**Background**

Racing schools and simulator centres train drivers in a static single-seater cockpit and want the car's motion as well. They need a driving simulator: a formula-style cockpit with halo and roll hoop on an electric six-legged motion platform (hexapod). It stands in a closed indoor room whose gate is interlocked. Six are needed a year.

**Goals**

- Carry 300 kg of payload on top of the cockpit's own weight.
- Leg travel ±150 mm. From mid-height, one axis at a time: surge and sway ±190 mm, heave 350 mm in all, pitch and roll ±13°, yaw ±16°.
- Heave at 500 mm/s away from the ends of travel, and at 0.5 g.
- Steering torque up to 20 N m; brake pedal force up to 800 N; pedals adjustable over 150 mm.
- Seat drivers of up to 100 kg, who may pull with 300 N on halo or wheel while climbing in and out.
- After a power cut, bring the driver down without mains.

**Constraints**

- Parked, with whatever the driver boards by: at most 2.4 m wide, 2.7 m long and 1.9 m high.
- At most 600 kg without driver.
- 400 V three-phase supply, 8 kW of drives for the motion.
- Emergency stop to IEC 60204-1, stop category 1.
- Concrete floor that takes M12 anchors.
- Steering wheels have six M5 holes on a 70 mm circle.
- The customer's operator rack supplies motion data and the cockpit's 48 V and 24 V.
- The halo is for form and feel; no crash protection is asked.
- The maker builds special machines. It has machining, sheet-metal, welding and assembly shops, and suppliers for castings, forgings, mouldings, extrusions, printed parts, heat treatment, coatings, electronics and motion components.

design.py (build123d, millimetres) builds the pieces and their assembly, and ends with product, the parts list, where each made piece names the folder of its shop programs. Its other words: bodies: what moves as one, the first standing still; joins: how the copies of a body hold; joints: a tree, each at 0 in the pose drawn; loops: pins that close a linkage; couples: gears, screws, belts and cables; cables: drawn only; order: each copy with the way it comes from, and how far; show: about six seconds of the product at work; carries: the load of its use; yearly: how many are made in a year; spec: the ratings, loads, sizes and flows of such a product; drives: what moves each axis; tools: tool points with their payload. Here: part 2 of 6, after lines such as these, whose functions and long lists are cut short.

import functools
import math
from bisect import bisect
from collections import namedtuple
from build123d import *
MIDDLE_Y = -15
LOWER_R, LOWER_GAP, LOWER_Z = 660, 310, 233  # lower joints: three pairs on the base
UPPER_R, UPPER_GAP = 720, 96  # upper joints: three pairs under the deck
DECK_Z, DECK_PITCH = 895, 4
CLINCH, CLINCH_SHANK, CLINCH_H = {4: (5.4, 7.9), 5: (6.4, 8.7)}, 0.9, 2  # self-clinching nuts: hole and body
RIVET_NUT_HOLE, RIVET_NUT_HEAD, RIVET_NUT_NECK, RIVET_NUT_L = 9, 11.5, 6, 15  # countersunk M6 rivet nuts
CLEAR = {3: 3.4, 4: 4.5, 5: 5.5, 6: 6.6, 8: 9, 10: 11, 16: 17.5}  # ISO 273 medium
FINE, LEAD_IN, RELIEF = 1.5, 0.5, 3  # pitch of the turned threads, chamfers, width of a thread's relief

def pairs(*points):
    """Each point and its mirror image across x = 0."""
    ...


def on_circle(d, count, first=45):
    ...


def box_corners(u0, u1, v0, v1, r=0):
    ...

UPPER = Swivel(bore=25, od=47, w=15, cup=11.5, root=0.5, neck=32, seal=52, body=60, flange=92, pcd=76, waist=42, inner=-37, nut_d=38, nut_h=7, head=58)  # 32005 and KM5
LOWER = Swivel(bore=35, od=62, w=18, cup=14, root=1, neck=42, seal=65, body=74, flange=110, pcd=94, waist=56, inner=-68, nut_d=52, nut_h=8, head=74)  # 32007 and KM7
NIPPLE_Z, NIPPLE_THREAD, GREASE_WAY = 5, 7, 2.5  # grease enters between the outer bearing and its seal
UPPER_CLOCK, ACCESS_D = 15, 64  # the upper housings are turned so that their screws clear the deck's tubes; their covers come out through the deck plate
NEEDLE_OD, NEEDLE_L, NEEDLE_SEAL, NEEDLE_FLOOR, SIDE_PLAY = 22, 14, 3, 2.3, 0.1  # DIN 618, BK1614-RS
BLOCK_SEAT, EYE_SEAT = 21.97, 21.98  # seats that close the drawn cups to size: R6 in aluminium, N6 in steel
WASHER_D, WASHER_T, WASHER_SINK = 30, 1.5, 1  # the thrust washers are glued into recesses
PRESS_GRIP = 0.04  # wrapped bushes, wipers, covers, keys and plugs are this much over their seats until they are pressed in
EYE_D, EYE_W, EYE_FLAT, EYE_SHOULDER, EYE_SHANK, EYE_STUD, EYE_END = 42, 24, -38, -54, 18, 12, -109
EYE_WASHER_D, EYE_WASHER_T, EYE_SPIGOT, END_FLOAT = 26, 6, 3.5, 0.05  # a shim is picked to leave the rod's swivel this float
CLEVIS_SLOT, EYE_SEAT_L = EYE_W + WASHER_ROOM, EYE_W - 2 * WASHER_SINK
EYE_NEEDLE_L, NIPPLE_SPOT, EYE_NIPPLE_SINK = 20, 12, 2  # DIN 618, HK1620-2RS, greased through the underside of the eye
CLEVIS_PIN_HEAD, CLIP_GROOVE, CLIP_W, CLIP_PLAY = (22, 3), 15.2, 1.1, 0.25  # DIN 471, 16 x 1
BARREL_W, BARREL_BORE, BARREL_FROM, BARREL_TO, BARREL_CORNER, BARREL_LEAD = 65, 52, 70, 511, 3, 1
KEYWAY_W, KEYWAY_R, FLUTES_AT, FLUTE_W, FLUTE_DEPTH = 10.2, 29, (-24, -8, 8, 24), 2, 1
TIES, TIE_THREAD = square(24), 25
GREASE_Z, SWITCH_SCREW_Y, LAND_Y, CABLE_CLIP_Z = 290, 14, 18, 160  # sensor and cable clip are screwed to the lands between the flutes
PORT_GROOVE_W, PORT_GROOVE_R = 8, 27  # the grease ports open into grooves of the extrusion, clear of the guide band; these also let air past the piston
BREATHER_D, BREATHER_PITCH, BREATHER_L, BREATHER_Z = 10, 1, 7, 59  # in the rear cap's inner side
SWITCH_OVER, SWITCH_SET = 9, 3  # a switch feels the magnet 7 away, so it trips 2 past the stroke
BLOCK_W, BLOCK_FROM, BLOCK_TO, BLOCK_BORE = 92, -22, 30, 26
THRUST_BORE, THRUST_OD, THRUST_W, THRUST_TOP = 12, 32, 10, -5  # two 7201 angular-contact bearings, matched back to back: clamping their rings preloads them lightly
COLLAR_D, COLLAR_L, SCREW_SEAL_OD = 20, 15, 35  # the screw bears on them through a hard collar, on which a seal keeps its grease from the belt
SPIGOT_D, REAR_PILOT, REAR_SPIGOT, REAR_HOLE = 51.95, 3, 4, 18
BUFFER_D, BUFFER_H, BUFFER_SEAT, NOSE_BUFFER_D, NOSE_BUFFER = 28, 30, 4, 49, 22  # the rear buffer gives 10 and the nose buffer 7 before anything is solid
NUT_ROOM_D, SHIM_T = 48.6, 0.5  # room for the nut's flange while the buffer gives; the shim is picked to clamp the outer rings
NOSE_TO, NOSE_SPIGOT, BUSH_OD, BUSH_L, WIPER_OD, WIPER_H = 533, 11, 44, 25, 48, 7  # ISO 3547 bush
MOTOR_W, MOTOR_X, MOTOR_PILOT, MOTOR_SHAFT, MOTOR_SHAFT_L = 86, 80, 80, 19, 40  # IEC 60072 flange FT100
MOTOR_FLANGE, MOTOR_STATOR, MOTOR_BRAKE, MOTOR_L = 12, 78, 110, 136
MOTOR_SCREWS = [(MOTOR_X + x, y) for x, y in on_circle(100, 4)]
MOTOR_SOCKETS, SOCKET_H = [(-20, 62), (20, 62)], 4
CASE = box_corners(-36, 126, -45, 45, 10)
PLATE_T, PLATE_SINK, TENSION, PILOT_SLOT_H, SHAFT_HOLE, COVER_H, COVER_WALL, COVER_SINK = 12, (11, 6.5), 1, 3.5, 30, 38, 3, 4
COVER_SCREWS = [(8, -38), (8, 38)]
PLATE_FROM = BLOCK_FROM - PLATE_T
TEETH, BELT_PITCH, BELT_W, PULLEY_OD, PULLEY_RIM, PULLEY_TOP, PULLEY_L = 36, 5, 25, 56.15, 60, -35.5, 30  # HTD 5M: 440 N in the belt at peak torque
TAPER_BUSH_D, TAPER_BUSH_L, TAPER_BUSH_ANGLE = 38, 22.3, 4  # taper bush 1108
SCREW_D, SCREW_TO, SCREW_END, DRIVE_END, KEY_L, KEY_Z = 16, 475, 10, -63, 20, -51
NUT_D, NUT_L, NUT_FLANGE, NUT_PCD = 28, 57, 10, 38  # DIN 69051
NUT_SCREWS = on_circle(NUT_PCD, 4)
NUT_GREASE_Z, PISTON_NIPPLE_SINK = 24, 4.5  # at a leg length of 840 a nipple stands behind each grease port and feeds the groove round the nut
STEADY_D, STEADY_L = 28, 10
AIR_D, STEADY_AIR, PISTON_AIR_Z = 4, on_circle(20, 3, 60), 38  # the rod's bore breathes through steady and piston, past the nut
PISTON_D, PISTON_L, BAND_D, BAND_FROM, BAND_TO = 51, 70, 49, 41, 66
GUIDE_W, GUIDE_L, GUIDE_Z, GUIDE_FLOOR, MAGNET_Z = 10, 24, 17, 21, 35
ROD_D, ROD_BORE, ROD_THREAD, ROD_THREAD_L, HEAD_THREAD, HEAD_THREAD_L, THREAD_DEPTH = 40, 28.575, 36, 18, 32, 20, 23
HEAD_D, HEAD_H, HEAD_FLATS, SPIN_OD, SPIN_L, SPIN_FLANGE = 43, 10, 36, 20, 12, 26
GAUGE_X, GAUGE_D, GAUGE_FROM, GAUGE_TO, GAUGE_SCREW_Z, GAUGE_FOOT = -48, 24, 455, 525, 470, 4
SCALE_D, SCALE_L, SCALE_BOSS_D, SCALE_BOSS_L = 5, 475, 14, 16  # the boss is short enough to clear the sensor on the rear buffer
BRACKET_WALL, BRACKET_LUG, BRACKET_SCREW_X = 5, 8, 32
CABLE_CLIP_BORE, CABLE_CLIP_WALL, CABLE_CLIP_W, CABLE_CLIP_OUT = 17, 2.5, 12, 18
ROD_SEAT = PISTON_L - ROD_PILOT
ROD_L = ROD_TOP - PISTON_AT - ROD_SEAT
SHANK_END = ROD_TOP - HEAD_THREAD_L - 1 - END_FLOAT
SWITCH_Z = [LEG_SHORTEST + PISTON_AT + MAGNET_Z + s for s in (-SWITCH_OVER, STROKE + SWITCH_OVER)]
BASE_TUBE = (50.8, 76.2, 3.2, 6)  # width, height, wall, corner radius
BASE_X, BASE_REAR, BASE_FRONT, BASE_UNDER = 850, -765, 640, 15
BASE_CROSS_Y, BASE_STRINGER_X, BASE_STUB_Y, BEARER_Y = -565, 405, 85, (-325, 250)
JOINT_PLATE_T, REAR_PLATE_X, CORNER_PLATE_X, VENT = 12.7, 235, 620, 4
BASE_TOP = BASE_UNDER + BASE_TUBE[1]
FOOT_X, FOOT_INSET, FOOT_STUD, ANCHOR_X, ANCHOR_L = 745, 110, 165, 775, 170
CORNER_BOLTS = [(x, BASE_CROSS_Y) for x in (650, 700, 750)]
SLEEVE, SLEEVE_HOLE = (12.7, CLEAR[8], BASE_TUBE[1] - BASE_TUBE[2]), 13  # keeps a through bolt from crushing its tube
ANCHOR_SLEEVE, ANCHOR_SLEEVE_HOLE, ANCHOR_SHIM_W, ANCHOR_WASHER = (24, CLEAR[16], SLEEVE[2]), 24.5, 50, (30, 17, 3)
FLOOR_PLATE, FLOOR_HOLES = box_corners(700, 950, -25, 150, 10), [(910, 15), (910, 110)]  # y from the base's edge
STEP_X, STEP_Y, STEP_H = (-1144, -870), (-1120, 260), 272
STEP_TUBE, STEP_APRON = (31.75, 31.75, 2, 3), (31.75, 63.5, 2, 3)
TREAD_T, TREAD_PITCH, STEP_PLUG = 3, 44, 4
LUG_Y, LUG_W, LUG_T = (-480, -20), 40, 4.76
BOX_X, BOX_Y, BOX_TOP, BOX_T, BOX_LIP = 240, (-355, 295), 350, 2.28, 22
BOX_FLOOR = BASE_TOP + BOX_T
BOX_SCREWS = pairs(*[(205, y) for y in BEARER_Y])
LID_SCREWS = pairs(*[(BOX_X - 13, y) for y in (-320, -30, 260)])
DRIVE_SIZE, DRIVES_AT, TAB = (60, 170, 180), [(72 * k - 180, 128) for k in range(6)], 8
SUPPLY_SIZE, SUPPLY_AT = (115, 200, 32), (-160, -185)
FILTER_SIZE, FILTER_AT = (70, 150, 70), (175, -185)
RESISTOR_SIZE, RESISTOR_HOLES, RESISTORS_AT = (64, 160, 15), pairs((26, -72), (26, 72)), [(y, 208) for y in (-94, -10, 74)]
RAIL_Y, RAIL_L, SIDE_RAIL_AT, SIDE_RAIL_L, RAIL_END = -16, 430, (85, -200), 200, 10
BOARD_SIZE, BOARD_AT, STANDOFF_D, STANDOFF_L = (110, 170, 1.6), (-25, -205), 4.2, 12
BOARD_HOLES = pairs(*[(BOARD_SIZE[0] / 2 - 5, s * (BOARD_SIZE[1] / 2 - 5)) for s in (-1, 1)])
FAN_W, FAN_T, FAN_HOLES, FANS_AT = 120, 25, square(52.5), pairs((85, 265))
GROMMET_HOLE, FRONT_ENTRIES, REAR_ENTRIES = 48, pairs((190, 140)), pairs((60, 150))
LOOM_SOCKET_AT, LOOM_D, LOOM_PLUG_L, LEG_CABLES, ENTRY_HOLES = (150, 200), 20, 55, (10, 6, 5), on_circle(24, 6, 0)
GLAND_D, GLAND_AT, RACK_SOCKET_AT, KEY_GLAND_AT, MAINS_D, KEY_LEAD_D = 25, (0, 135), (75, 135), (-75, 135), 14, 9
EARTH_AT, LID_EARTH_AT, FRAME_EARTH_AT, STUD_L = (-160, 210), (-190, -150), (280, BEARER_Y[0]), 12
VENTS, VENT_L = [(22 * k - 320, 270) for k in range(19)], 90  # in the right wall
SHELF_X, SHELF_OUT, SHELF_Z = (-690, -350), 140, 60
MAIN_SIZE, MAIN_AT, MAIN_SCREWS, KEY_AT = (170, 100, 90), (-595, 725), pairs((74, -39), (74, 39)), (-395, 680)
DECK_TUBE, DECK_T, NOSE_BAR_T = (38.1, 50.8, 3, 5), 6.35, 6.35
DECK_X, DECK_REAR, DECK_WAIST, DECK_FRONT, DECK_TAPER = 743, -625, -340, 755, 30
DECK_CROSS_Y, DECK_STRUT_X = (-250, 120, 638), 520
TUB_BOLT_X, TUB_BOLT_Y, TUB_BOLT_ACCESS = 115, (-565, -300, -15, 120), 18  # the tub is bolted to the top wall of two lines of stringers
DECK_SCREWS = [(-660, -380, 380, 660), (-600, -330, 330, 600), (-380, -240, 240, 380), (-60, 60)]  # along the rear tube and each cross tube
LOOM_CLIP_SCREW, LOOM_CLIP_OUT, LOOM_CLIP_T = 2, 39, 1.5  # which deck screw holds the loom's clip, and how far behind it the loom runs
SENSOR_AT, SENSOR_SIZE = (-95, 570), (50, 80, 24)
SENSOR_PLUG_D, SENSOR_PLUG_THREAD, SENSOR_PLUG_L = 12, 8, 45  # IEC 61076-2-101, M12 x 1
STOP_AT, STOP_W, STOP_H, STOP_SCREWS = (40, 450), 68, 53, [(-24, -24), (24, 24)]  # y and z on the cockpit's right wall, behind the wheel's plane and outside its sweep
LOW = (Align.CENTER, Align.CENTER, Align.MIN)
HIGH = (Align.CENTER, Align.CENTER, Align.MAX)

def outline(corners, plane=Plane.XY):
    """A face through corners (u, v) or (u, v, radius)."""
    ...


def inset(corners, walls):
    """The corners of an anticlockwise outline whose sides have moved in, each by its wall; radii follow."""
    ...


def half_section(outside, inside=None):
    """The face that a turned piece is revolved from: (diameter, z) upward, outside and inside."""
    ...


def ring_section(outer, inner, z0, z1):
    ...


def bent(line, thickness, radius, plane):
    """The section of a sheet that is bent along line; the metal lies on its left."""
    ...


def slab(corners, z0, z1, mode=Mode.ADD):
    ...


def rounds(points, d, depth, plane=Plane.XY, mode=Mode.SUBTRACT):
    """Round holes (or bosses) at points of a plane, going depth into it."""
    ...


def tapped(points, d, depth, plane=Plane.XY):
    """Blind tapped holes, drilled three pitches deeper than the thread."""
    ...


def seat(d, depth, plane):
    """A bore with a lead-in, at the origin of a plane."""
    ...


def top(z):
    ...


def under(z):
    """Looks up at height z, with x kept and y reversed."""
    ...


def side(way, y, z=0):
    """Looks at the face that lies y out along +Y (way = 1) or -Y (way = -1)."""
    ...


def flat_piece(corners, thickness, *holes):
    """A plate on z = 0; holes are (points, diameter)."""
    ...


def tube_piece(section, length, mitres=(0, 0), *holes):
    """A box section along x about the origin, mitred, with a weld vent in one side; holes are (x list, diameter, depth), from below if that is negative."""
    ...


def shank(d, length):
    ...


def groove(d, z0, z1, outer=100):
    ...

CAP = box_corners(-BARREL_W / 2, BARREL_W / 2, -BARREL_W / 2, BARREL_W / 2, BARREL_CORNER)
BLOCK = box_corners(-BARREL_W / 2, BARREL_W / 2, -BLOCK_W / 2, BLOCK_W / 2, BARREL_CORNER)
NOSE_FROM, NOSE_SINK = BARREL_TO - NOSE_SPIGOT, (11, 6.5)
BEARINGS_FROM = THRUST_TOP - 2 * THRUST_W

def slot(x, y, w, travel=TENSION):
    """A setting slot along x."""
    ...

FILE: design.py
def barrel_outline():
    """A square with bevelled corners and four flutes in each face."""
    half, edge = BARREL_W / 2, BARREL_W / 2 - BARREL_CORNER
    flute = lambda y: [(half, y - FLUTE_W), (half - FLUTE_DEPTH, y), (half, y + FLUTE_W)]
    face = [(half, -edge), *[p for y in FLUTES_AT for p in flute(y)], (half, edge)]
    return [(c * x - s * y, s * x + c * y) for c, s in ((1, 0), (0, 1), (-1, 0), (0, -1)) for x, y in face]


BARREL_BELLY = Plane((-BARREL_W / 2, 0, 0), (0, -1, 0), (-1, 0, 0))
BELLY_HOLES = [([(-SWITCH_SCREW_Y, z) for z in SWITCH_Z], 3, 5.5), (pairs((LAND_Y, GAUGE_SCREW_Z)), 4, 7.5), (pairs((LAND_Y, CABLE_CLIP_Z)), 5, 7)]  # places, thread, depth


def make_barrel():
    with BuildPart() as barrel:
        with BuildSketch(top(BARREL_FROM)):
            Polygon(*barrel_outline(), align=None)
            Circle(BARREL_BORE / 2, mode=Mode.SUBTRACT)
            Rectangle(2 * KEYWAY_R, KEYWAY_W, mode=Mode.SUBTRACT)
            Rectangle(PORT_GROOVE_W, 2 * PORT_GROOVE_R, mode=Mode.SUBTRACT)
        extrude(amount=BARREL_TO - BARREL_FROM)
        for end in (under(BARREL_FROM), top(BARREL_TO)):
            tapped(TIES, 6, TIE_THREAD, end)
            with Locations(end):
                Cone(BARREL_BORE / 2, BARREL_BORE / 2 + BARREL_LEAD, BARREL_LEAD, align=HIGH, mode=Mode.SUBTRACT)
        rounds([(0, 0)], 6, BARREL_W, side(1, BARREL_W / 2, GREASE_Z))
        for points, d, depth in BELLY_HOLES:
            tapped(points, d, depth, BARREL_BELLY)
    return barrel.part


def washer_recess(plane):
    rounds([(0, 0)], WASHER_D + 0.1, WASHER_SINK, plane)


def make_trunnion_block():
    with BuildPart() as block:
        slab(BLOCK, BLOCK_FROM, BLOCK_TO)
        rounds([(0, 0)], BLOCK_BORE, BLOCK_TO - BLOCK_FROM, top(BLOCK_TO))
        seat(SCREW_SEAL_OD, BLOCK_TO, top(BLOCK_TO))
        seat(THRUST_OD, THRUST_TOP - BLOCK_FROM, under(BLOCK_FROM))
        rounds(TIES, CLEAR[6], BLOCK_TO - BLOCK_FROM, top(BLOCK_TO))
        for way in (-1, 1):
            washer_recess(side(way, BLOCK_W / 2))
            seat(BLOCK_SEAT, NEEDLE_L, side(way, BLOCK_W / 2 - WASHER_SINK))
    return block.part


def make_rear_cap():
    crown = BARREL_FROM + REAR_SPIGOT
    with BuildPart() as cap:
        slab(CAP, BLOCK_TO, BARREL_FROM)
        rounds([(0, 0)], SPIGOT_D, REAR_SPIGOT, top(crown), Mode.ADD)
        rounds([(0, 0)], SCREW_SEAL_OD - 0.06, REAR_PILOT, top(BLOCK_TO), Mode.ADD)
        for end in (0, -1):
            chamfer(cap.edges().group_by(Axis.Z)[end], LEAD_IN)
        rounds([(0, 0)], REAR_HOLE, crown, top(crown))
        rounds([(0, 0)], NUT_ROOM_D, BUFFER_H - BUFFER_SEAT, top(crown))
        rounds([(0, 0)], BUFFER_D + 0.1, BUFFER_H, top(crown))
        rounds(TIES, CLEAR[6], BARREL_FROM, top(BARREL_FROM))
        rounds([(0, 0)], BREATHER_D, BARREL_W / 2, side(1, BARREL_W / 2, BREATHER_Z))
    return cap.part


def make_nose_cap():
    with BuildPart() as cap:
        slab(CAP, BARREL_TO, NOSE_TO)
        rounds([(0, 0)], SPIGOT_D, NOSE_SPIGOT, top(BARREL_TO), Mode.ADD)
        chamfer(cap.edges().group_by(Axis.Z)[0], LEAD_IN)
        rounds([(0, 0)], ROD_D + 1, NOSE_TO - NOSE_FROM, top(NOSE_TO))
        seat(BUSH_OD, BUSH_L, under(NOSE_FROM))
        seat(WIPER_OD, WIPER_H, top(NOSE_TO))
        rounds(TIES, CLEAR[6], NOSE_TO - BARREL_TO, top(NOSE_TO))
        rounds(TIES, *NOSE_SINK, top(NOSE_TO))
    return cap.part


def make_motor_plate():
    with BuildPart() as plate:
        slab(CASE, PLATE_FROM, BLOCK_FROM)
        face = top(BLOCK_FROM)
        seat(THRUST_OD, BLOCK_FROM - BEARINGS_FROM + SHIM_T, face)  # clamps the bearings' outer rings, which centre it
        rounds([(0, 0)], BLOCK_BORE, PLATE_T, face)
        rounds([(MOTOR_X, 0)], SHAFT_HOLE, PLATE_T, face)
        slab(slot(MOTOR_X, 0, MOTOR_PILOT + 0.2), BLOCK_FROM - PILOT_SLOT_H, BLOCK_FROM, Mode.SUBTRACT)
        for x, y in MOTOR_SCREWS:
            slab(slot(x, y, CLEAR[6]), PLATE_FROM, BLOCK_FROM, Mode.SUBTRACT)
            slab(slot(x, y, PLATE_SINK[0]), PLATE_FROM, PLATE_FROM + PLATE_SINK[1], Mode.SUBTRACT)
        rounds(TIES, CLEAR[6], PLATE_T, face)
        rounds(TIES, *PLATE_SINK, under(PLATE_FROM))
        tapped(COVER_SCREWS, 4, 7.5, under(PLATE_FROM))
    return plate.part


def make_belt_cover():
    """On z = 0, its open side down."""
    with BuildPart() as cover:
        slab(CASE, 0, COVER_H)
        fillet(cover.edges().group_by(Axis.Z)[-1], COVER_WALL)
        slab(inset(CASE, COVER_WALL), 0, COVER_H - COVER_WALL, Mode.SUBTRACT)
        rounds(COVER_SCREWS, 11, COVER_H - 1, top(COVER_H - 1), Mode.ADD)
        rounds(COVER_SCREWS, CLEAR[4], COVER_H, top(COVER_H))
        rounds(COVER_SCREWS, 8, COVER_SINK, top(COVER_H))
    return cover.part


PISTON_OUTSIDE = [(PISTON_D - 1, 0), (PISTON_D, LEAD_IN), (PISTON_D, PISTON_L - LEAD_IN), (PISTON_D - 1, PISTON_L)]
PISTON_CORE, PISTON_CORE_Z, PISTON_THREAD_Z = ROD_THREAD - 1.6, PISTON_AIR_Z - 3, ROD_SEAT - THREAD_DEPTH
PISTON_NUT_BORE = [(NUT_D + 1, 0), (NUT_D, LEAD_IN), (NUT_D, PISTON_CORE_Z)]
PISTON_ROD_BORE = [(ROD_D, ROD_SEAT), (ROD_D, PISTON_L - LEAD_IN), (ROD_D + 1, PISTON_L)]
GUIDE = box_corners(-GUIDE_L / 2, GUIDE_L / 2, -GUIDE_W / 2, GUIDE_W / 2, 4)
GUIDE_H, GUIDE_GRIP = KEYWAY_R - GUIDE_FLOOR - 0.2, 0.04  # pressed into its pocket


def radial(way, r, z):
    """A plane r out along +X or -X, its own x up the leg."""
    return Plane((way * r, 0, z), (0, 0, 1), (way, 0, 0))


def nipple_seat(plane):
    """A counterbore down to the plane, and a thread from there into the bore."""
    rounds([(0, 0)], NIPPLE_SPOT, 10, plane.offset(10))
    rounds([(0, 0)], 6, 10, plane)


PISTON_NIPPLES = [side(way, PISTON_D / 2 - PISTON_NIPPLE_SINK, NUT_GREASE_Z) for way in (-1, 1)]


def make_piston():
    thread = [(PISTON_CORE, PISTON_CORE_Z), (PISTON_CORE, PISTON_THREAD_Z), (ROD_THREAD, PISTON_THREAD_Z), (ROD_THREAD, ROD_SEAT)]
    with BuildPart() as piston:
        revolve(half_section(PISTON_OUTSIDE, [*PISTON_NUT_BORE, *thread, *PISTON_ROD_BORE]), Axis.Z)
        groove(BAND_D, BAND_FROM, BAND_TO)
        tapped(NUT_SCREWS, 5, 12, under(0))
        for way in (-1, 1):
            extrude(outline(GUIDE, radial(way, GUIDE_FLOOR, GUIDE_Z)), amount=10, mode=Mode.SUBTRACT)
        rounds([(0, 0)], 6.1, 4, radial(-1, PISTON_D / 2 + LEAD_IN, MAGNET_Z))
        for plane in PISTON_NIPPLES:
            nipple_seat(plane)
        rounds([(0, 0)], AIR_D, PISTON_D, side(1, PISTON_D / 2, PISTON_AIR_Z))
    return piston.part


def make_guide_key():
    with BuildPart() as key:
        slab(inset(GUIDE, -GUIDE_GRIP), 0, GUIDE_H)
        chamfer(key.edges().group_by(Axis.Z)[-1], LEAD_IN)
    return key.part


STEADY = [(STEADY_D - 2, 0), (STEADY_D, 1), (STEADY_D, STEADY_L - 1), (STEADY_D - 2, STEADY_L)]


def make_screw_steady():
    with BuildPart() as steady:
        revolve(half_section(STEADY, [(SCREW_END, 0), (SCREW_END, STEADY_L)]), Axis.Z)
        rounds(STEADY_AIR, AIR_D, STEADY_L, top(STEADY_L))
    return steady.part


ROD_FIT, ROD_RELIEF = ROD_D - 0.05, (ROD_THREAD - 2.3, -RELIEF, 0)
ROD_CORE, ROD_CORE_Z, ROD_THREAD_Z = HEAD_THREAD - 1.6, ROD_L - THREAD_DEPTH - 4, ROD_L - THREAD_DEPTH


def rod_profile(d):
    return [(ROD_THREAD - 2.4, -ROD_THREAD_L), (ROD_THREAD, 1.2 - ROD_THREAD_L), (ROD_THREAD, 0), (d, 0), (d, ROD_L - 2), (d - 1.4, ROD_L)]


def make_rod():
    thread = [(ROD_CORE, ROD_CORE_Z), (ROD_CORE, ROD_THREAD_Z), (HEAD_THREAD, ROD_THREAD_Z), (HEAD_THREAD, ROD_L)]
    with BuildPart() as rod:
        revolve(half_section(rod_profile(ROD_FIT), [(ROD_BORE, -ROD_THREAD_L), (ROD_BORE, ROD_CORE_Z), *thread]), Axis.Z)
        groove(*ROD_RELIEF)
    return rod.part


HEAD_OUTSIDE = [(HEAD_THREAD - 2.4, -HEAD_THREAD_L), (HEAD_THREAD, 1.2 - HEAD_THREAD_L), (HEAD_THREAD, 0), (HEAD_D, 0), (HEAD_D, HEAD_H - LEAD_IN), (HEAD_D - 1, HEAD_H)]
HEAD_INSIDE = [(SPIN_OD + 1, -HEAD_THREAD_L), (SPIN_OD, LEAD_IN - HEAD_THREAD_L), (SPIN_OD, HEAD_H - LEAD_IN), (SPIN_OD + 1, HEAD_H)]
HEAD_RELIEF = (HEAD_THREAD - 2.3, -RELIEF, 0)


def flats(width, z0, z1):
    for way in (-1, 1):
        slab(box_corners(-40, 40, *sorted((way * width / 2, way * 40))), z0, z1, Mode.SUBTRACT)


def make_rod_head():
    with BuildPart() as head:
        revolve(half_section(HEAD_OUTSIDE, HEAD_INSIDE), Axis.Z)
        groove(*HEAD_RELIEF)
        flats(HEAD_FLATS, 2, HEAD_H)
    return head.part


EYE_SEAT_Z = SHANK_END + SHIM_T  # the shoulder that shim and washer are drawn against
EYE_STEM = [(EYE_STUD - 2.4, EYE_END), (EYE_STUD, EYE_END + 1.2), (EYE_STUD, EYE_SEAT_Z), (EYE_SHANK - 0.64, EYE_SEAT_Z), (EYE_SHANK - 0.04, EYE_SEAT_Z + 0.3), (EYE_SHANK - 0.04, EYE_SHOULDER),
            (EYE_D - 8, EYE_SHOULDER), (EYE_D, EYE_SHOULDER + 8), (EYE_D, 0)]
EYE_RELIEF = (EYE_STUD - 2.6, SHANK_END - EYE_SPIGOT - RELIEF, SHANK_END - EYE_SPIGOT)
EYE_WASHER_BORE = EYE_STUD + 0.1
EYE_NIPPLE = radial(-1, EYE_D / 2 - EYE_NIPPLE_SINK, 0)


def make_rod_eye():
    with BuildPart() as eye:
        with BuildSketch(Plane.XZ):
            with BuildLine():
                Polyline((0, EYE_D / 2), (0, EYE_END), *[(d / 2, z) for d, z in EYE_STEM])
                RadiusArc((EYE_D / 2, 0), (0, EYE_D / 2), -EYE_D / 2)
            make_face()
        revolve(axis=Axis.Z)
        groove(*EYE_RELIEF)
        flats(EYE_W, EYE_FLAT, EYE_D)
        for way in (-1, 1):
            washer_recess(side(way, EYE_W / 2))
        seat(EYE_SEAT, EYE_SEAT_L, side(1, EYE_SEAT_L / 2))
        nipple_seat(EYE_NIPPLE)
    return eye.part


def make_eye_washer():
    with BuildPart() as washer:
        revolve(ring_section(EYE_WASHER_D, EYE_WASHER_BORE, 0, EYE_WASHER_T), Axis.Z)
    return washer.part


def make_sensor_bracket():
    """A slit collar on the rod's head, with an arm for the scale rod."""
    tip = BRACKET_SCREW_X + 6
    with BuildPart() as bracket:
        rounds([(0, 0)], HEAD_D + 2 * BRACKET_WALL, HEAD_H, top(HEAD_H), Mode.ADD)
        slab(box_corners(GAUGE_X - BRACKET_LUG, tip, -BRACKET_LUG, BRACKET_LUG, 2), 0, HEAD_H)
        seat(HEAD_D, HEAD_H, under(0))
        slab(box_corners(0, tip, -1, 1), 0, HEAD_H, Mode.SUBTRACT)
        rounds([(BRACKET_SCREW_X, 0)], CLEAR[4], 2 * BRACKET_LUG, side(1, BRACKET_LUG, HEAD_H / 2))
        rounds([(GAUGE_X, 0)], CLEAR[4], HEAD_H, top(HEAD_H))
    return bracket.part


# ---------------------------------------------------------------- bought parts of a cylinder
def keyway(shaft, w, depth, z):
    half = (w - PRESS_GRIP) / 2
    extrude(outline(box_corners(-KEY_L / 2, KEY_L / 2, -half, half, half - 0.01), key_plane(shaft, depth, z)), amount=w, mode=Mode.SUBTRACT)


def key_plane(shaft, depth, z):
    return Plane((0, shaft / 2 - depth, z), (0, 0, 1), (0, 1, 0))


SCREW_KEY, MOTOR_KEY = (SCREW_END, 3, 1.8), (MOTOR_SHAFT, 6, 3.5)  # shaft, key, depth in the shaft
LOCK_NUT_H, THREAD_FROM = 8, THRUST_TOP + COLLAR_L


def make_ball_screw():
    end = BEARINGS_FROM - LOCK_NUT_H - 1
    with BuildPart() as screw:
        revolve(half_section([(SCREW_END - 1, DRIVE_END), (SCREW_END, DRIVE_END + LEAD_IN), (SCREW_END, end), (THRUST_BORE, end), (THRUST_BORE, THREAD_FROM), (SCREW_D, THREAD_FROM), (SCREW_D, SCREW_TO),
                              (SCREW_END - 0.04, SCREW_TO), (SCREW_END - 0.04, SCREW_TO + STEADY_L + 3)]), Axis.Z)
        groove(SCREW_END - 0.4, SCREW_TO + STEADY_L + SIDE_PLAY, SCREW_TO + STEADY_L + SIDE_PLAY + CLIP_W)
        keyway(*SCREW_KEY, KEY_Z)
    return screw.part


def make_screw_collar():
    with BuildPart() as collar:
        revolve(half_section([(COLLAR_D - 1.6, 0), (COLLAR_D, 2), (COLLAR_D, COLLAR_L)], [(THRUST_BORE, 0), (THRUST_BORE, COLLAR_L)]), Axis.Z)
    return collar.part


def make_ball_nut():
    with BuildPart() as nut:
        revolve(half_section([(48, 0), (48, NUT_FLANGE), (NUT_D - 0.02, NUT_FLANGE), (NUT_D - 0.02, NUT_L - 1), (NUT_D - 2, NUT_L)], [(SCREW_D + 0.4, 0), (SCREW_D + 0.4, NUT_L)]), Axis.Z)
        flats(40, 0, NUT_FLANGE)
        rounds(NUT_SCREWS + on_circle(NUT_PCD, 2, 0), CLEAR[5], NUT_FLANGE, top(NUT_FLANGE))
        grease = NUT_FLANGE + NUT_GREASE_Z
        groove(NUT_D - 2, grease - 2, grease + 2)
        rounds([(0, 0)], GREASE_WAY, NUT_D / 2, side(1, NUT_D / 2, grease))
    return nut.part


def rotor_profile(air):
    """Shaft, magnets, brake disc and encoder disc; with air, the room that they turn in."""
    steps = [(20, 2, 16), (46, 16, 72), (20, 72, 90), (66, 90, 96), (20, 96, 114), (9, 114, 122), (40, 122, 124)]
    out = []
    for k, (d, z0, z1) in enumerate(steps):
        lower, upper = (steps[j][0] if 0 <= j < len(steps) else 0 for j in (k - 1, k + 1))
        gap = air * (1 if d > 20 else 0.1)
        out += [(d + gap, z0 + air * (-0.5 if d > lower else 0.5)), (d + gap, z1 + air * (0.5 if d > upper else -0.5))]
    return out


def make_motor():
    half = MOTOR_W / 2
    notched = [(c * x - s * y, s * x + c * y) for c, s in ((1, 0), (0, 1), (-1, 0), (0, -1)) for x, y in ((half, 27), (31, 27), (27, 31), (27, half))]
    with BuildPart() as motor:
        slab(box_corners(-half, half, -half, half, 6), 0, MOTOR_FLANGE)
        slab(notched, MOTOR_FLANGE, MOTOR_STATOR)
        slab([(c * x - s * y, s * x + c * y) for c, s in ((1, 0), (0, 1), (-1, 0), (0, -1)) for x, y in ((half - 1, 28), (28, half - 1))], MOTOR_STATOR, MOTOR_BRAKE)
        revolve(half_section([(68, MOTOR_BRAKE), (66, MOTOR_L - 4), (58, MOTOR_L)]), Axis.Z)  # encoder cap
        rounds([(0, 0)], MOTOR_PILOT, 3, Plane.XY, Mode.ADD)
        for way in (-1, 1):  # cooling grooves
            with Locations(*[(x, way * half, (MOTOR_FLANGE + MOTOR_STATOR) / 2) for x in range(-18, 19, 9)]):
                Box(3, 4, MOTOR_STATOR - MOTOR_FLANGE - 12, mode=Mode.SUBTRACT)
        rounds([(x - MOTOR_X, y) for x, y in MOTOR_SCREWS], 6, MOTOR_FLANGE, top(MOTOR_FLANGE))
        face = Plane.YZ.offset(half + SOCKET_H)
        with Locations(*[face.location * Pos(*p) for p in MOTOR_SOCKETS]):
            Box(14, 20, SOCKET_H, align=HIGH)
            Box(9, 14, 8, align=HIGH, mode=Mode.SUBTRACT)
        revolve(half_section(rotor_profile(1)), Axis.Z, mode=Mode.SUBTRACT)
        rounds([(0, 0)], MOTOR_SHAFT + 0.1, 6, top(3))
    return motor.part


def make_motor_shaft():
    with BuildPart() as shaft:
        revolve(half_section([(MOTOR_SHAFT - 1, -MOTOR_SHAFT_L), (MOTOR_SHAFT, LEAD_IN - MOTOR_SHAFT_L), (MOTOR_SHAFT, 2), *rotor_profile(0)]), Axis.Z)
        keyway(*MOTOR_KEY, KEY_Z - BLOCK_FROM)
    return shaft.part


PLUG_H, PLUG_OUT = 16, 26


def make_motor_plug():
    """An angled plug, its cable leaving along +y."""
    with BuildPart() as plug:
        slab(box_corners(-10, 10, -14, 14, 3), 0, PLUG_H)
        Box(9 + PRESS_GRIP, 14 + PRESS_GRIP, 7, align=HIGH)
        rounds([(0, -PLUG_H / 2)], 13, PLUG_OUT - 14, side(1, PLUG_OUT), Mode.ADD)
    return plug.part


TAPER_BUSH_FROM = DRIVE_END - PULLEY_TOP
TAPER_BUSH = [(TAPER_BUSH_D, TAPER_BUSH_FROM), (TAPER_BUSH_D - 2 * TAPER_BUSH_L * math.tan(math.radians(TAPER_BUSH_ANGLE)), TAPER_BUSH_FROM + TAPER_BUSH_L)]


def make_pulley():
    """Its motor side at z = 0, bored for a taper bush."""
    with BuildPart() as pulley:
        with BuildSketch(top(-PULLEY_L)):
            Circle(PULLEY_OD / 2)
            with PolarLocations(PULLEY_OD / 2 - 0.6, TEETH):
                Circle(1.6, mode=Mode.SUBTRACT)
        extrude(amount=PULLEY_L)
        for z in (0, 1.5 - PULLEY_L):
            rounds([(0, 0)], PULLEY_RIM, 1.5, top(z), Mode.ADD)
        revolve(half_section([(TAPER_BUSH_D, -PULLEY_L), *TAPER_BUSH, (TAPER_BUSH[1][0], 0)]), Axis.Z, mode=Mode.SUBTRACT)
    return pulley.part


def make_taper_bush(shaft, key, depth):
    """Drawn tight, in its pulley's frame, the keyway toward +y; of its two draw screws only the sockets are drawn"""
    with BuildPart() as bush:
        revolve(half_section(TAPER_BUSH, [(shaft - PRESS_GRIP, z) for _, z in TAPER_BUSH]), Axis.Z)
        slab(box_corners(-key / 2, key / 2, 0, shaft / 2 + key - depth + 0.2), -PULLEY_L, 0, Mode.SUBTRACT)
        slab(box_corners(-0.75, 0.75, -TAPER_BUSH_D, 0), -PULLEY_L, 0, Mode.SUBTRACT)
        rounds(pairs((TAPER_BUSH_D / 2 - 3.5, 0)), 3.2, 4, under(TAPER_BUSH_FROM))
    return bush.part


def make_belt():
    r = PULLEY_OD / 2
    with BuildPart() as belt:
        with BuildSketch():
            with Locations((MOTOR_X / 2, 0)):
                SlotCenterToCenter(MOTOR_X, 2 * r + 3.5)
                SlotCenterToCenter(MOTOR_X, 2 * r, mode=Mode.SUBTRACT)
            with Locations(*[(BELT_PITCH * (k + 0.5), way * (r - 0.3)) for k in range(MOTOR_X // BELT_PITCH) for way in (-1, 1) if 2 < k < MOTOR_X // BELT_PITCH - 3]):
                Circle(1.5)  # teeth of the free runs
        extrude(amount=BELT_W / 2, both=True)
    return belt.part


def make_guide_band():
    with BuildPart() as band:
        revolve(ring_section(BARREL_BORE - 0.2, BAND_D, BAND_FROM + 0.1, BAND_TO - 0.1), Axis.Z)
        slab(box_corners(-1, 1, 0, BARREL_BORE), BAND_FROM, BAND_TO, Mode.SUBTRACT)
    return band.part


WIPER_LIP = ROD_FIT - 0.4  # the rod squeezes it by a fifth


def make_wiper():
    with BuildPart() as wiper:
        revolve(half_section([(WIPER_OD + PRESS_GRIP, 0), (WIPER_OD + PRESS_GRIP, WIPER_H), (ROD_D + 1.5, WIPER_H + 3)], [(ROD_D + 3, 0), (ROD_D + 3, WIPER_H - 1), (WIPER_LIP, WIPER_H + 2), (WIPER_LIP, WIPER_H + 3)]), Axis.Z)
    return wiper.part


def make_spin_bush():
    """Flange on z = 0, body below."""
    with BuildPart() as bush:
        revolve(half_section([(SPIN_OD + PRESS_GRIP, 1 - SPIN_L), (SPIN_OD + PRESS_GRIP, 0), (SPIN_FLANGE, 0), (SPIN_FLANGE, 1)], [(EYE_SHANK, 1 - SPIN_L), (EYE_SHANK, 1)]), Axis.Z)
    return bush.part


SWITCH_H = 7.5


def make_limit_switch():
    with BuildPart() as switch:
        slab(box_corners(-9, 9, -8, SWITCH_SCREW_Y + 5, 2), 0, SWITCH_H)
        slab(slot(0, SWITCH_SCREW_Y, CLEAR[3], SWITCH_SET), 0, SWITCH_H, Mode.SUBTRACT)
    return switch.part


def make_stroke_sensor():
    """In the leg's frame, as it stands on the barrel."""
    axis, face = [(GAUGE_X, 0)], BARREL_BELLY.offset(GAUGE_FOOT)
    with BuildPart() as sensor:
        rounds(axis, GAUGE_D, GAUGE_TO - GAUGE_FROM - 8, top(GAUGE_TO - 8), Mode.ADD)
        slab([(GAUGE_X + x, y) for x, y in on_circle(GAUGE_D - 4, 6, 0)], GAUGE_TO - 8, GAUGE_TO)  # wiper nut
        extrude(outline(box_corners(-LAND_Y - 6, LAND_Y + 6, GAUGE_SCREW_Z - 10, GAUGE_SCREW_Z + 10, 3), BARREL_BELLY), amount=GAUGE_FOOT)
        rounds(axis, SCALE_D + 0.2, GAUGE_TO - GAUGE_FROM, top(GAUGE_TO))
        rounds(pairs((LAND_Y, GAUGE_SCREW_Z)), CLEAR[4], GAUGE_FOOT, face)
    return sensor.part


def make_scale_rod():
    """Its boss under z = 0."""
    with BuildPart() as rod:
        revolve(half_section([(SCALE_D, -SCALE_L), (SCALE_D, -SCALE_BOSS_L), (SCALE_BOSS_D - 4, -SCALE_BOSS_L), (SCALE_BOSS_D, 3 - SCALE_BOSS_L), (SCALE_BOSS_D, 0)]), Axis.Z)
        rounds([(0, 0)], 4, 9)
    return rod.part


def clip_loop(bore):
    """Where the middle of a clip's loop lies from its screw: out, and up."""
    return CABLE_CLIP_OUT + (bore - CABLE_CLIP_BORE) / 2, bore / 2 + CABLE_CLIP_WALL


def make_cable_clip(bore=CABLE_CLIP_BORE, screw=5):
    """Its screw hole at the origin, its loop toward +y, the cables along x."""
    (out, r), half = clip_loop(bore), CABLE_CLIP_W / 2
    with BuildPart() as clip:
        slab(box_corners(-half, half, -half, out, 2), 0, CABLE_CLIP_WALL)
        rounds([(out, r)], 2 * r, CABLE_CLIP_W, Plane.YZ.offset(half), Mode.ADD)
        rounds([(out, r + 0.1)], bore, CABLE_CLIP_W, Plane.YZ.offset(half))
        rounds([(0, 0)], CLEAR[screw], CABLE_CLIP_WALL, top(CABLE_CLIP_WALL))
    return clip.part


def make_breather():
    with BuildPart() as breather:
        revolve(half_section(shank(BREATHER_D, BREATHER_L)), Axis.Z)
        slab(on_circle(15, 6, 0), 0, 4)
        rounds([(0, 0)], 6.5, BREATHER_L + 4, top(4))
        rounds([(0, 0)], 11, 1.5, top(5.5), Mode.ADD)  # porous disc
    return breather.part


# ================================================================ where the joints lie
DECK = Pos(0, 0, DECK_Z) * Rot(DECK_PITCH, 0, 0)
LEG_PAIRS = [(270, -1), (270, 1), (30, -1), (30, 1), (150, -1), (150, 1)]  # bearing of a leg's lower pair, and its side
LOWER_AT = [Vector(LOWER_R, s * LOWER_GAP / 2).rotate(Axis.Z, a) + Vector(0, MIDDLE_Y) for a, s in LEG_PAIRS]
UPPER_AT = [Vector(UPPER_R, -s * UPPER_GAP / 2).rotate(Axis.Z, a + 60 * s) + Vector(0, MIDDLE_Y) for a, s in LEG_PAIRS]


def swivel_holes(swivel, centres, clock=0):
    """The seat of each swivel housing and its four tapped holes."""
    return [([(c.X, c.Y) for c in centres], swivel.body + 0.2), ([(c.X + x, c.Y + y) for c in centres for x, y in on_circle(swivel.pcd, 4, 45 + math.copysign(clock, c.X))], 8)]


# ================================================================ base
BASE_W, BASE_H, BASE_WALL = BASE_TUBE[:3]

BASE_INNER_X, BASE_MIDDLE_Y = BASE_X - BASE_W, (BASE_REAR + BASE_FRONT) / 2
FEET = [(FOOT_X, BASE_REAR + FOOT_INSET), (FOOT_X, BASE_FRONT - FOOT_INSET)]
ANCHORS = [(ANCHOR_X, BASE_REAR + BASE_W / 2), (ANCHOR_X, BASE_FRONT - BASE_W / 2)]
MITRED = (45, -45)


def sleeved(xs, d=8, opening=SLEEVE_HOLE):
    """Bolt holes through a tube, opened out in its top wall for the sleeves."""
    return (xs, CLEAR[d], BASE_H), (xs, opening, BASE_WALL)


TUBES = {  # section, length, mitres, holes from above
    "Base end rail": (BASE_TUBE, 2 * BASE_X - BASE_W, MITRED, *sleeved((-ANCHOR_X, ANCHOR_X), 16, ANCHOR_SLEEVE_HOLE)),
    "Base right rail": (BASE_TUBE, BASE_FRONT - BASE_REAR - BASE_W, MITRED),
    "Base left rail": (BASE_TUBE, BASE_FRONT - BASE_REAR - BASE_W, MITRED, *sleeved([BASE_MIDDLE_Y - y for y in LUG_Y])),
    "Base cross tube": (BASE_TUBE, 2 * BASE_INNER_X, (0, 0), *sleeved([x for x, _ in pairs(*CORNER_BOLTS)])),
    "Base stringer": (BASE_TUBE, BASE_FRONT - BASE_CROSS_Y - 1.5 * BASE_W, (0, 0)),
    "Base stub": (BASE_TUBE, BASE_INNER_X - BASE_STRINGER_X - BASE_W / 2, (0, 0)),
    "Box bearer": (BASE_TUBE, 2 * BASE_STRINGER_X - BASE_W, (0, 0), ([x for x, _ in BOX_SCREWS[:2]], RIVET_NUT_HOLE, BASE_WALL)),
}
LAP = 12  # a plate stops short of a tube's far edge, to leave land for the weld
PLATES = {  # outline, thickness, holes
    "Rear joint plate": (box_corners(-REAR_PLATE_X, REAR_PLATE_X, BASE_REAR + LAP, BASE_CROSS_Y + BASE_W / 2 - LAP, 8), JOINT_PLATE_T, *swivel_holes(LOWER, LOWER_AT[:2])),
    "Front joint plate": ([(BASE_STRINGER_X - LAP, 330, 8), (540, BASE_STUB_Y - LAP, 8), (BASE_X - LAP, BASE_STUB_Y - LAP, 8), (BASE_X - LAP, BASE_FRONT - 6, 8), (BASE_STRINGER_X - LAP, BASE_FRONT - 6, 8)], JOINT_PLATE_T,
                          *swivel_holes(LOWER, LOWER_AT[2:4]), (FEET[1:], 16), (ANCHORS[1:], CLEAR[16]), ([(680, 375)], 170)),
    "Corner plate": (box_corners(CORNER_PLATE_X, BASE_X, BASE_REAR, BASE_CROSS_Y + BASE_W / 2, 8), JOINT_PLATE_T, (FEET[:1], 16), (ANCHORS[:1], CLEAR[16]), (CORNER_BOLTS, CLEAR[8])),
    "Floor plate": (FLOOR_PLATE, JOINT_PLATE_T, ([(ANCHOR_X, BASE_W / 2)], 16), (FLOOR_HOLES, 14)),
}


def make_anchor_shims():
    """Slotted, to slide in round the stud."""
    half, slit, thickness = ANCHOR_SHIM_W / 2, CLEAR[16] / 2, BASE_UNDER - JOINT_PLATE_T
    with BuildPart() as shims:
        slab(box_corners(-half, half, -half, half, 4), 0, thickness)
        rounds([(0, 0)], CLEAR[16], thickness, top(thickness))
        slab(box_corners(-slit, slit, 0, half), 0, thickness, Mode.SUBTRACT)
    return shims.part


def make_levelling_foot():
    with BuildPart() as foot:
        revolve(half_section([(60, 0), (60, 5), (28, 16), (16, 16), (16, FOOT_STUD - 14), (13, FOOT_STUD - 14), (13, FOOT_STUD)]), Axis.Z)
        flats(10, FOOT_STUD - 12, FOOT_STUD)
    return foot.part


# ================================================================ step
STEP_W = STEP_TUBE[0]
STEP_LONG, STEP_SHORT = STEP_Y[1] - STEP_Y[0] - 2 * STEP_W, STEP_X[1] - STEP_X[0] - 2 * STEP_W
STEP_XS, STEP_YS = [(a + STEP_W / 2, b - STEP_W / 2) for a, b in (STEP_X, STEP_Y)]
STEP_MIDDLE, STEP_TOP = (sum(STEP_X) / 2, sum(STEP_Y) / 2), STEP_H - TREAD_T
TUBES |= {
    "Step leg": (STEP_TUBE, STEP_TOP - STEP_PLUG, (0, 0)),
    "Step long apron": (STEP_APRON, STEP_LONG, (0, 0)),
    "Step short apron": (STEP_APRON, STEP_SHORT, (0, 0)),
    "Step long rail": (STEP_TUBE, STEP_LONG, (0, 0)),
    "Step short rail": (STEP_TUBE, STEP_SHORT, (0, 0)),
    "Step post": (STEP_TUBE, STEP_TOP - STEP_APRON[1] - BASE_TOP, (0, 0)),
}
LUG_HOLE_X = BASE_W / 2 - BASE_X
PLATES["Step lug"] = (box_corners(STEP_XS[1] - 6, LUG_HOLE_X + 16, -LUG_W / 2, LUG_W / 2, 4), LUG_T, ([(LUG_HOLE_X, 0)], CLEAR[8]))


def make_tread():
    """Chequer plate, cut to size."""
    w, length = STEP_X[1] - STEP_X[0], STEP_Y[1] - STEP_Y[0]
    across_count, along_count = int(w // TREAD_PITCH), int(length // TREAD_PITCH)
    rib = flat_piece([(-19, 0), (0, -4.5), (19, 0), (0, 4.5)], 1.2)
    with BuildPart() as tread:
        Box(w, length, TREAD_T, align=LOW)
        with Locations(*[Pos((i - (across_count - 1) / 2) * TREAD_PITCH, (j - (along_count - 1) / 2) * TREAD_PITCH, TREAD_T) * Rot(0, 0, 45 if (i + j) % 2 else -45) for i in range(across_count) for j in range(along_count)]):
            add(rib, clean=False)
    return tread.part


def make_tube_plug():
    half = STEP_W / 2
    with BuildPart() as plug:
        slab(box_corners(-half, half, -half, half, 3), 0, STEP_PLUG)
        slab(inset(box_corners(-half, half, -half, half, 4), STEP_TUBE[2] - PRESS_GRIP), STEP_PLUG, STEP_PLUG + 14)
    return plug.part


# ================================================================ deck
DECK_W, DECK_H, DECK_WALL = DECK_TUBE[:3]


def deck_x(y, inward=0):
    """Half the deck's width at y, along a line that lies so far inside its slanted edge."""
    return DECK_X - (y - DECK_WAIST) * math.tan(math.radians(DECK_TAPER)) - inward / math.cos(math.radians(DECK_TAPER))


DECK_OUTLINE = [(-DECK_X, DECK_REAR), (DECK_X, DECK_REAR), (DECK_X, DECK_WAIST), (deck_x(DECK_FRONT), DECK_FRONT), (-deck_x(DECK_FRONT), DECK_FRONT), (-DECK_X, DECK_WAIST)]
DECK_MIDDLE_LINE = [Vector(*c[:2]) for c in inset(DECK_OUTLINE, [DECK_W / 2] * 3 + [NOSE_BAR_T] + [DECK_W / 2] * 2)]
DECK_INSIDE = inset(DECK_OUTLINE, [DECK_W] * 3 + [NOSE_BAR_T] + [DECK_W] * 2)
DECK_TUBE_Y = (DECK_REAR + DECK_W / 2, *DECK_CROSS_Y)
DECK_PLATE_SCREWS = [(x, y) for xs, y in zip(DECK_SCREWS, DECK_TUBE_Y) for x in xs]
SENSOR_SCREWS = [(SENSOR_AT[0], SENSOR_AT[1] + s * (SENSOR_SIZE[1] / 2 + TAB)) for s in (-1, 1)]
STRUT_Y = (DECK_REAR + DECK_W, DECK_CROSS_Y[0] - DECK_W / 2)
DECK_CROSS_TUBES = ("Deck rear cross tube", "Deck middle cross tube", "Deck front cross tube")
DECK_STRINGERS = dict(zip(("Deck rear stringer", "Deck middle stringer", "Deck front stringer"), zip(DECK_TUBE_Y, DECK_TUBE_Y[1:])))  # the tubes that each lies between
TUB_BOLTS = pairs(*[(TUB_BOLT_X, y) for y in TUB_BOLT_Y])


def bolted(xs):
    """Holes of the tub's bolts through a tube, opened out in its bottom wall for their heads."""
    return (xs, CLEAR[10], DECK_H), (xs, TUB_BOLT_ACCESS, -DECK_WALL)


TUBES |= {
    "Deck rear tube": (DECK_TUBE, 2 * DECK_X - DECK_W, MITRED, (DECK_SCREWS[0], RIVET_NUT_HOLE, DECK_WALL)),
    "Deck side tube": (DECK_TUBE, (DECK_MIDDLE_LINE[2] - DECK_MIDDLE_LINE[1]).length, (45, -DECK_TAPER / 2)),
    "Deck slant tube": (DECK_TUBE, (DECK_MIDDLE_LINE[3] - DECK_MIDDLE_LINE[2]).length, (DECK_TAPER / 2, DECK_TAPER)),
    "Deck strut": (DECK_TUBE, STRUT_Y[1] - STRUT_Y[0], (0, 0)),
    **{name: (DECK_TUBE, 2 * deck_x(y, DECK_W), (DECK_TAPER, -DECK_TAPER), (xs, RIVET_NUT_HOLE, DECK_WALL), *bolted([x for x, at in TUB_BOLTS if at == y]))
       for name, y, xs in zip(DECK_CROSS_TUBES, DECK_CROSS_Y, DECK_SCREWS[1:])},
    **{name: (DECK_TUBE, b - a - DECK_W, (0, 0), *bolted([y - (a + b) / 2 for y in TUB_BOLT_Y if a < y < b])) for name, (a, b) in DECK_STRINGERS.items()},
}
NOSE_PLATE_Y = DECK_CROSS_Y[2] + DECK_W / 2
PLATES |= {
    "Deck joint plate": ([(DECK_STRUT_X + DECK_W / 2, STRUT_Y[0]), DECK_INSIDE[1], DECK_INSIDE[2], (deck_x(STRUT_Y[1], DECK_W), STRUT_Y[1]), (DECK_STRUT_X + DECK_W / 2, STRUT_Y[1])], JOINT_PLATE_T, *swivel_holes(UPPER, UPPER_AT[1:3], UPPER_CLOCK)),
    "Deck nose plate": ([(-deck_x(NOSE_PLATE_Y, DECK_W), NOSE_PLATE_Y), (deck_x(NOSE_PLATE_Y, DECK_W), NOSE_PLATE_Y), DECK_INSIDE[3], DECK_INSIDE[4]], JOINT_PLATE_T, *swivel_holes(UPPER, UPPER_AT[3:5], UPPER_CLOCK)),
    "Deck nose bar": (box_corners(-deck_x(DECK_FRONT), deck_x(DECK_FRONT), 0, DECK_H), NOSE_BAR_T),
}


def make_tube(name):
    return tube_piece(*TUBES[name])


def make_plate(name):
    return flat_piece(*PLATES[name])


def make_loom_clip():
    """Its screw hole at the origin, the loom behind it."""
    with BuildPart() as clip:
        slab(box_corners(-8, 8, -LOOM_CLIP_OUT, 9, 3), 0, LOOM_CLIP_T)
        rounds([(0, -LOOM_CLIP_OUT)], LOOM_D + 6, 16, top(16), Mode.ADD)
        rounds([(0, -LOOM_CLIP_OUT)], LOOM_D, 16, top(16))
        rounds([(0, 0)], CLEAR[6], LOOM_CLIP_T, top(LOOM_CLIP_T))
    return clip.part


def make_motion_sensor():
    with BuildPart() as sensor:
        add(make_unit(SENSOR_SIZE))
        rounds([(0, 0)], SENSOR_PLUG_D, SENSOR_PLUG_THREAD, top(SENSOR_SIZE[2] + SENSOR_PLUG_THREAD), Mode.ADD)
    return sensor.part


def make_sensor_plug():
    with BuildPart() as plug:
        revolve(half_section([(16, 0), (16, 12), (14, 13), (14, 32), (9, SENSOR_PLUG_L)]), Axis.Z)
        rounds([(0, 0)], SENSOR_PLUG_D, SENSOR_PLUG_THREAD + 2, under(0))
    return plug.part


def make_deck_plate():
    return flat_piece([(*c, 4) for c in DECK_OUTLINE], DECK_T, (DECK_PLATE_SCREWS, CLEAR[6]), (TUB_BOLTS, CLEAR[10]), (SENSOR_SCREWS, 5), ([(u.X, u.Y) for u in UPPER_AT], ACCESS_D))


# ================================================================ drive box
TRAY_LINE = [(BOX_LIP - BOX_X, BOX_TOP - BOX_T), (-BOX_X, BOX_TOP - BOX_T), (-BOX_X, BASE_TOP), (BOX_X, BASE_TOP), (BOX_X, BOX_TOP - BOX_T), (BOX_X - BOX_LIP, BOX_TOP - BOX_T)]
PANEL = box_corners(-BOX_X, BOX_X, BASE_TOP, BOX_TOP - BOX_T, 2 * BOX_T)
FLOOR_UNITS = [*[(DRIVE_SIZE, at) for at in DRIVES_AT], (SUPPLY_SIZE, SUPPLY_AT), (FILTER_SIZE, FILTER_AT)]
UNIT_SCREWS = [(x, y + s * (size[1] / 2 + TAB)) for size, (x, y) in FLOOR_UNITS for s in (-1, 1)]
RAIL_SCREWS = pairs((RAIL_L / 2 - RAIL_END, RAIL_Y)) + [(SIDE_RAIL_AT[0], SIDE_RAIL_AT[1] + s * (SIDE_RAIL_L / 2 - RAIL_END)) for s in (-1, 1)]
RESISTOR_SCREWS = [(y + u, z + v) for y, z in RESISTORS_AT for u, v in RESISTOR_HOLES]
VENT_SLOTS = [box_corners(y - 3.5, y + 3.5, z - VENT_L / 2, z + VENT_L / 2, 3) for y, z in VENTS]
LEFT_WALL = Plane.YZ.offset(BOX_T - BOX_X)  # its inner face
BOARD_POSTS = [(BOARD_AT[0] + x, BOARD_AT[1] + y) for x, y in BOARD_HOLES]
FAN_SCREWS = [(x + u, z + v) for x, z in FANS_AT for u, v in FAN_HOLES]
TAB_T, RAIL_H = 2, 7.5  # IEC 60715 top-hat rail 35 x 7.5
MAIN_FIXINGS, KEY_FIXINGS = ([(x + u, y + v) for u, v in screws] for (x, y), screws in ((MAIN_AT, MAIN_SCREWS), (KEY_AT, STOP_SCREWS)))
PLATES["Switch shelf"] = ([*[(x, BASE_FRONT) for x in SHELF_X], *[(x, BASE_FRONT + SHELF_OUT, 15) for x in SHELF_X[::-1]]], LUG_T, (MAIN_FIXINGS + KEY_FIXINGS, 4))


def make_box_tray():
    with BuildPart() as tray:
        extrude(bent(TRAY_LINE, BOX_T, BOX_T, across(BOX_Y[1] - BOX_T)), amount=BOX_Y[1] - BOX_Y[0] - 2 * BOX_T)
        for points, d in ((BOX_SCREWS, CLEAR[6]), (UNIT_SCREWS + RAIL_SCREWS, CLINCH[5][0]), (BOARD_POSTS, STANDOFF_D)):
            rounds(points, d, BOX_T, top(BOX_FLOOR))
        rounds(LID_SCREWS, CLINCH[5][0], BOX_T, top(BOX_TOP - BOX_T))
        rounds(RESISTOR_SCREWS, CLEAR[5], BOX_T, LEFT_WALL)
        for corners in VENT_SLOTS:
            extrude(outline(corners, Plane.YZ.offset(BOX_X - BOX_T)), amount=BOX_T, mode=Mode.SUBTRACT)
    return tray.part


def make_box_front():
    with BuildPart() as panel:
        add(flat_piece(PANEL, BOX_T, (FRONT_ENTRIES, GROMMET_HOLE), ([GLAND_AT, RACK_SOCKET_AT, KEY_GLAND_AT], GLAND_D + 0.3), (FAN_SCREWS, CLEAR[4])))
        for x, z in FANS_AT:  # grilles
            for u in range(-48, 49, 12):
                half = round(math.sqrt(57 ** 2 - (abs(u) + 3) ** 2))
                slab(box_corners(x + u - 3.5, x + u + 3.5, z - half, z + half, 3), 0, BOX_T, Mode.SUBTRACT)
    return panel.part


def make_box_rear():
    return flat_piece(PANEL, BOX_T, (REAR_ENTRIES, GROMMET_HOLE), ([LOOM_SOCKET_AT], GLAND_D + 0.3), ([EARTH_AT], 5))


def make_box_lid():
    return flat_piece(box_corners(-BOX_X - 2, BOX_X + 2, BOX_Y[0] - 2, BOX_Y[1] + 2, 4), BOX_T, (LID_SCREWS, CLEAR[5]), ([LID_EARTH_AT], 5))


def make_unit(size, fins=0, sockets=0):
    """A bought unit on a foot plate with a screw tab at each end."""
    w, length, h = size
    with BuildPart() as unit:
        slab(box_corners(-w / 2, w / 2, -length / 2, length / 2, 2), 0, h)
        slab(box_corners(-12, 12, -length / 2 - 2 * TAB, length / 2 + 2 * TAB, 3), 0, TAB_T)
        rounds([(0, s * (length / 2 + TAB)) for s in (-1, 1)], CLEAR[5], TAB_T, top(TAB_T))
        for k in range(fins):
            with Locations((w / 2, 0, h * (k + 1) / (fins + 1))):
                Box(16, length, 0.5 * h / (fins + 1), mode=Mode.SUBTRACT)
        for k in range(sockets):
            with Locations((-6, length * ((k + 0.5) / sockets - 0.5), h)):
                Box(20, 0.7 * length / sockets, 12, align=LOW)
    return unit.part


def make_resistor():
    """A flat aluminium case, its back on z = 0."""
    w, length, h = RESISTOR_SIZE
    with BuildPart() as resistor:
        slab(box_corners(-w / 2, w / 2, -length / 2, length / 2, 2), 0, h)
        rounds(RESISTOR_HOLES, 5, 10, top(10))
        with Locations(*[(x, 0, h) for x in (-16, -8, 0, 8, 16)]):
            Box(4, length, 3, align=HIGH, mode=Mode.SUBTRACT)
    return resistor.part


def make_din_rail(length):
    with BuildPart() as rail:
        extrude(bent([(-17.5, RAIL_H - 1), (-13.5, RAIL_H - 1), (-13.5, 0), (13.5, 0), (13.5, RAIL_H - 1), (17.5, RAIL_H - 1)], 1, 0, Plane.YZ), amount=length / 2, both=True)
        rounds(pairs((length / 2 - RAIL_END, 0)), CLEAR[5], 1, top(1))
    return rail.part
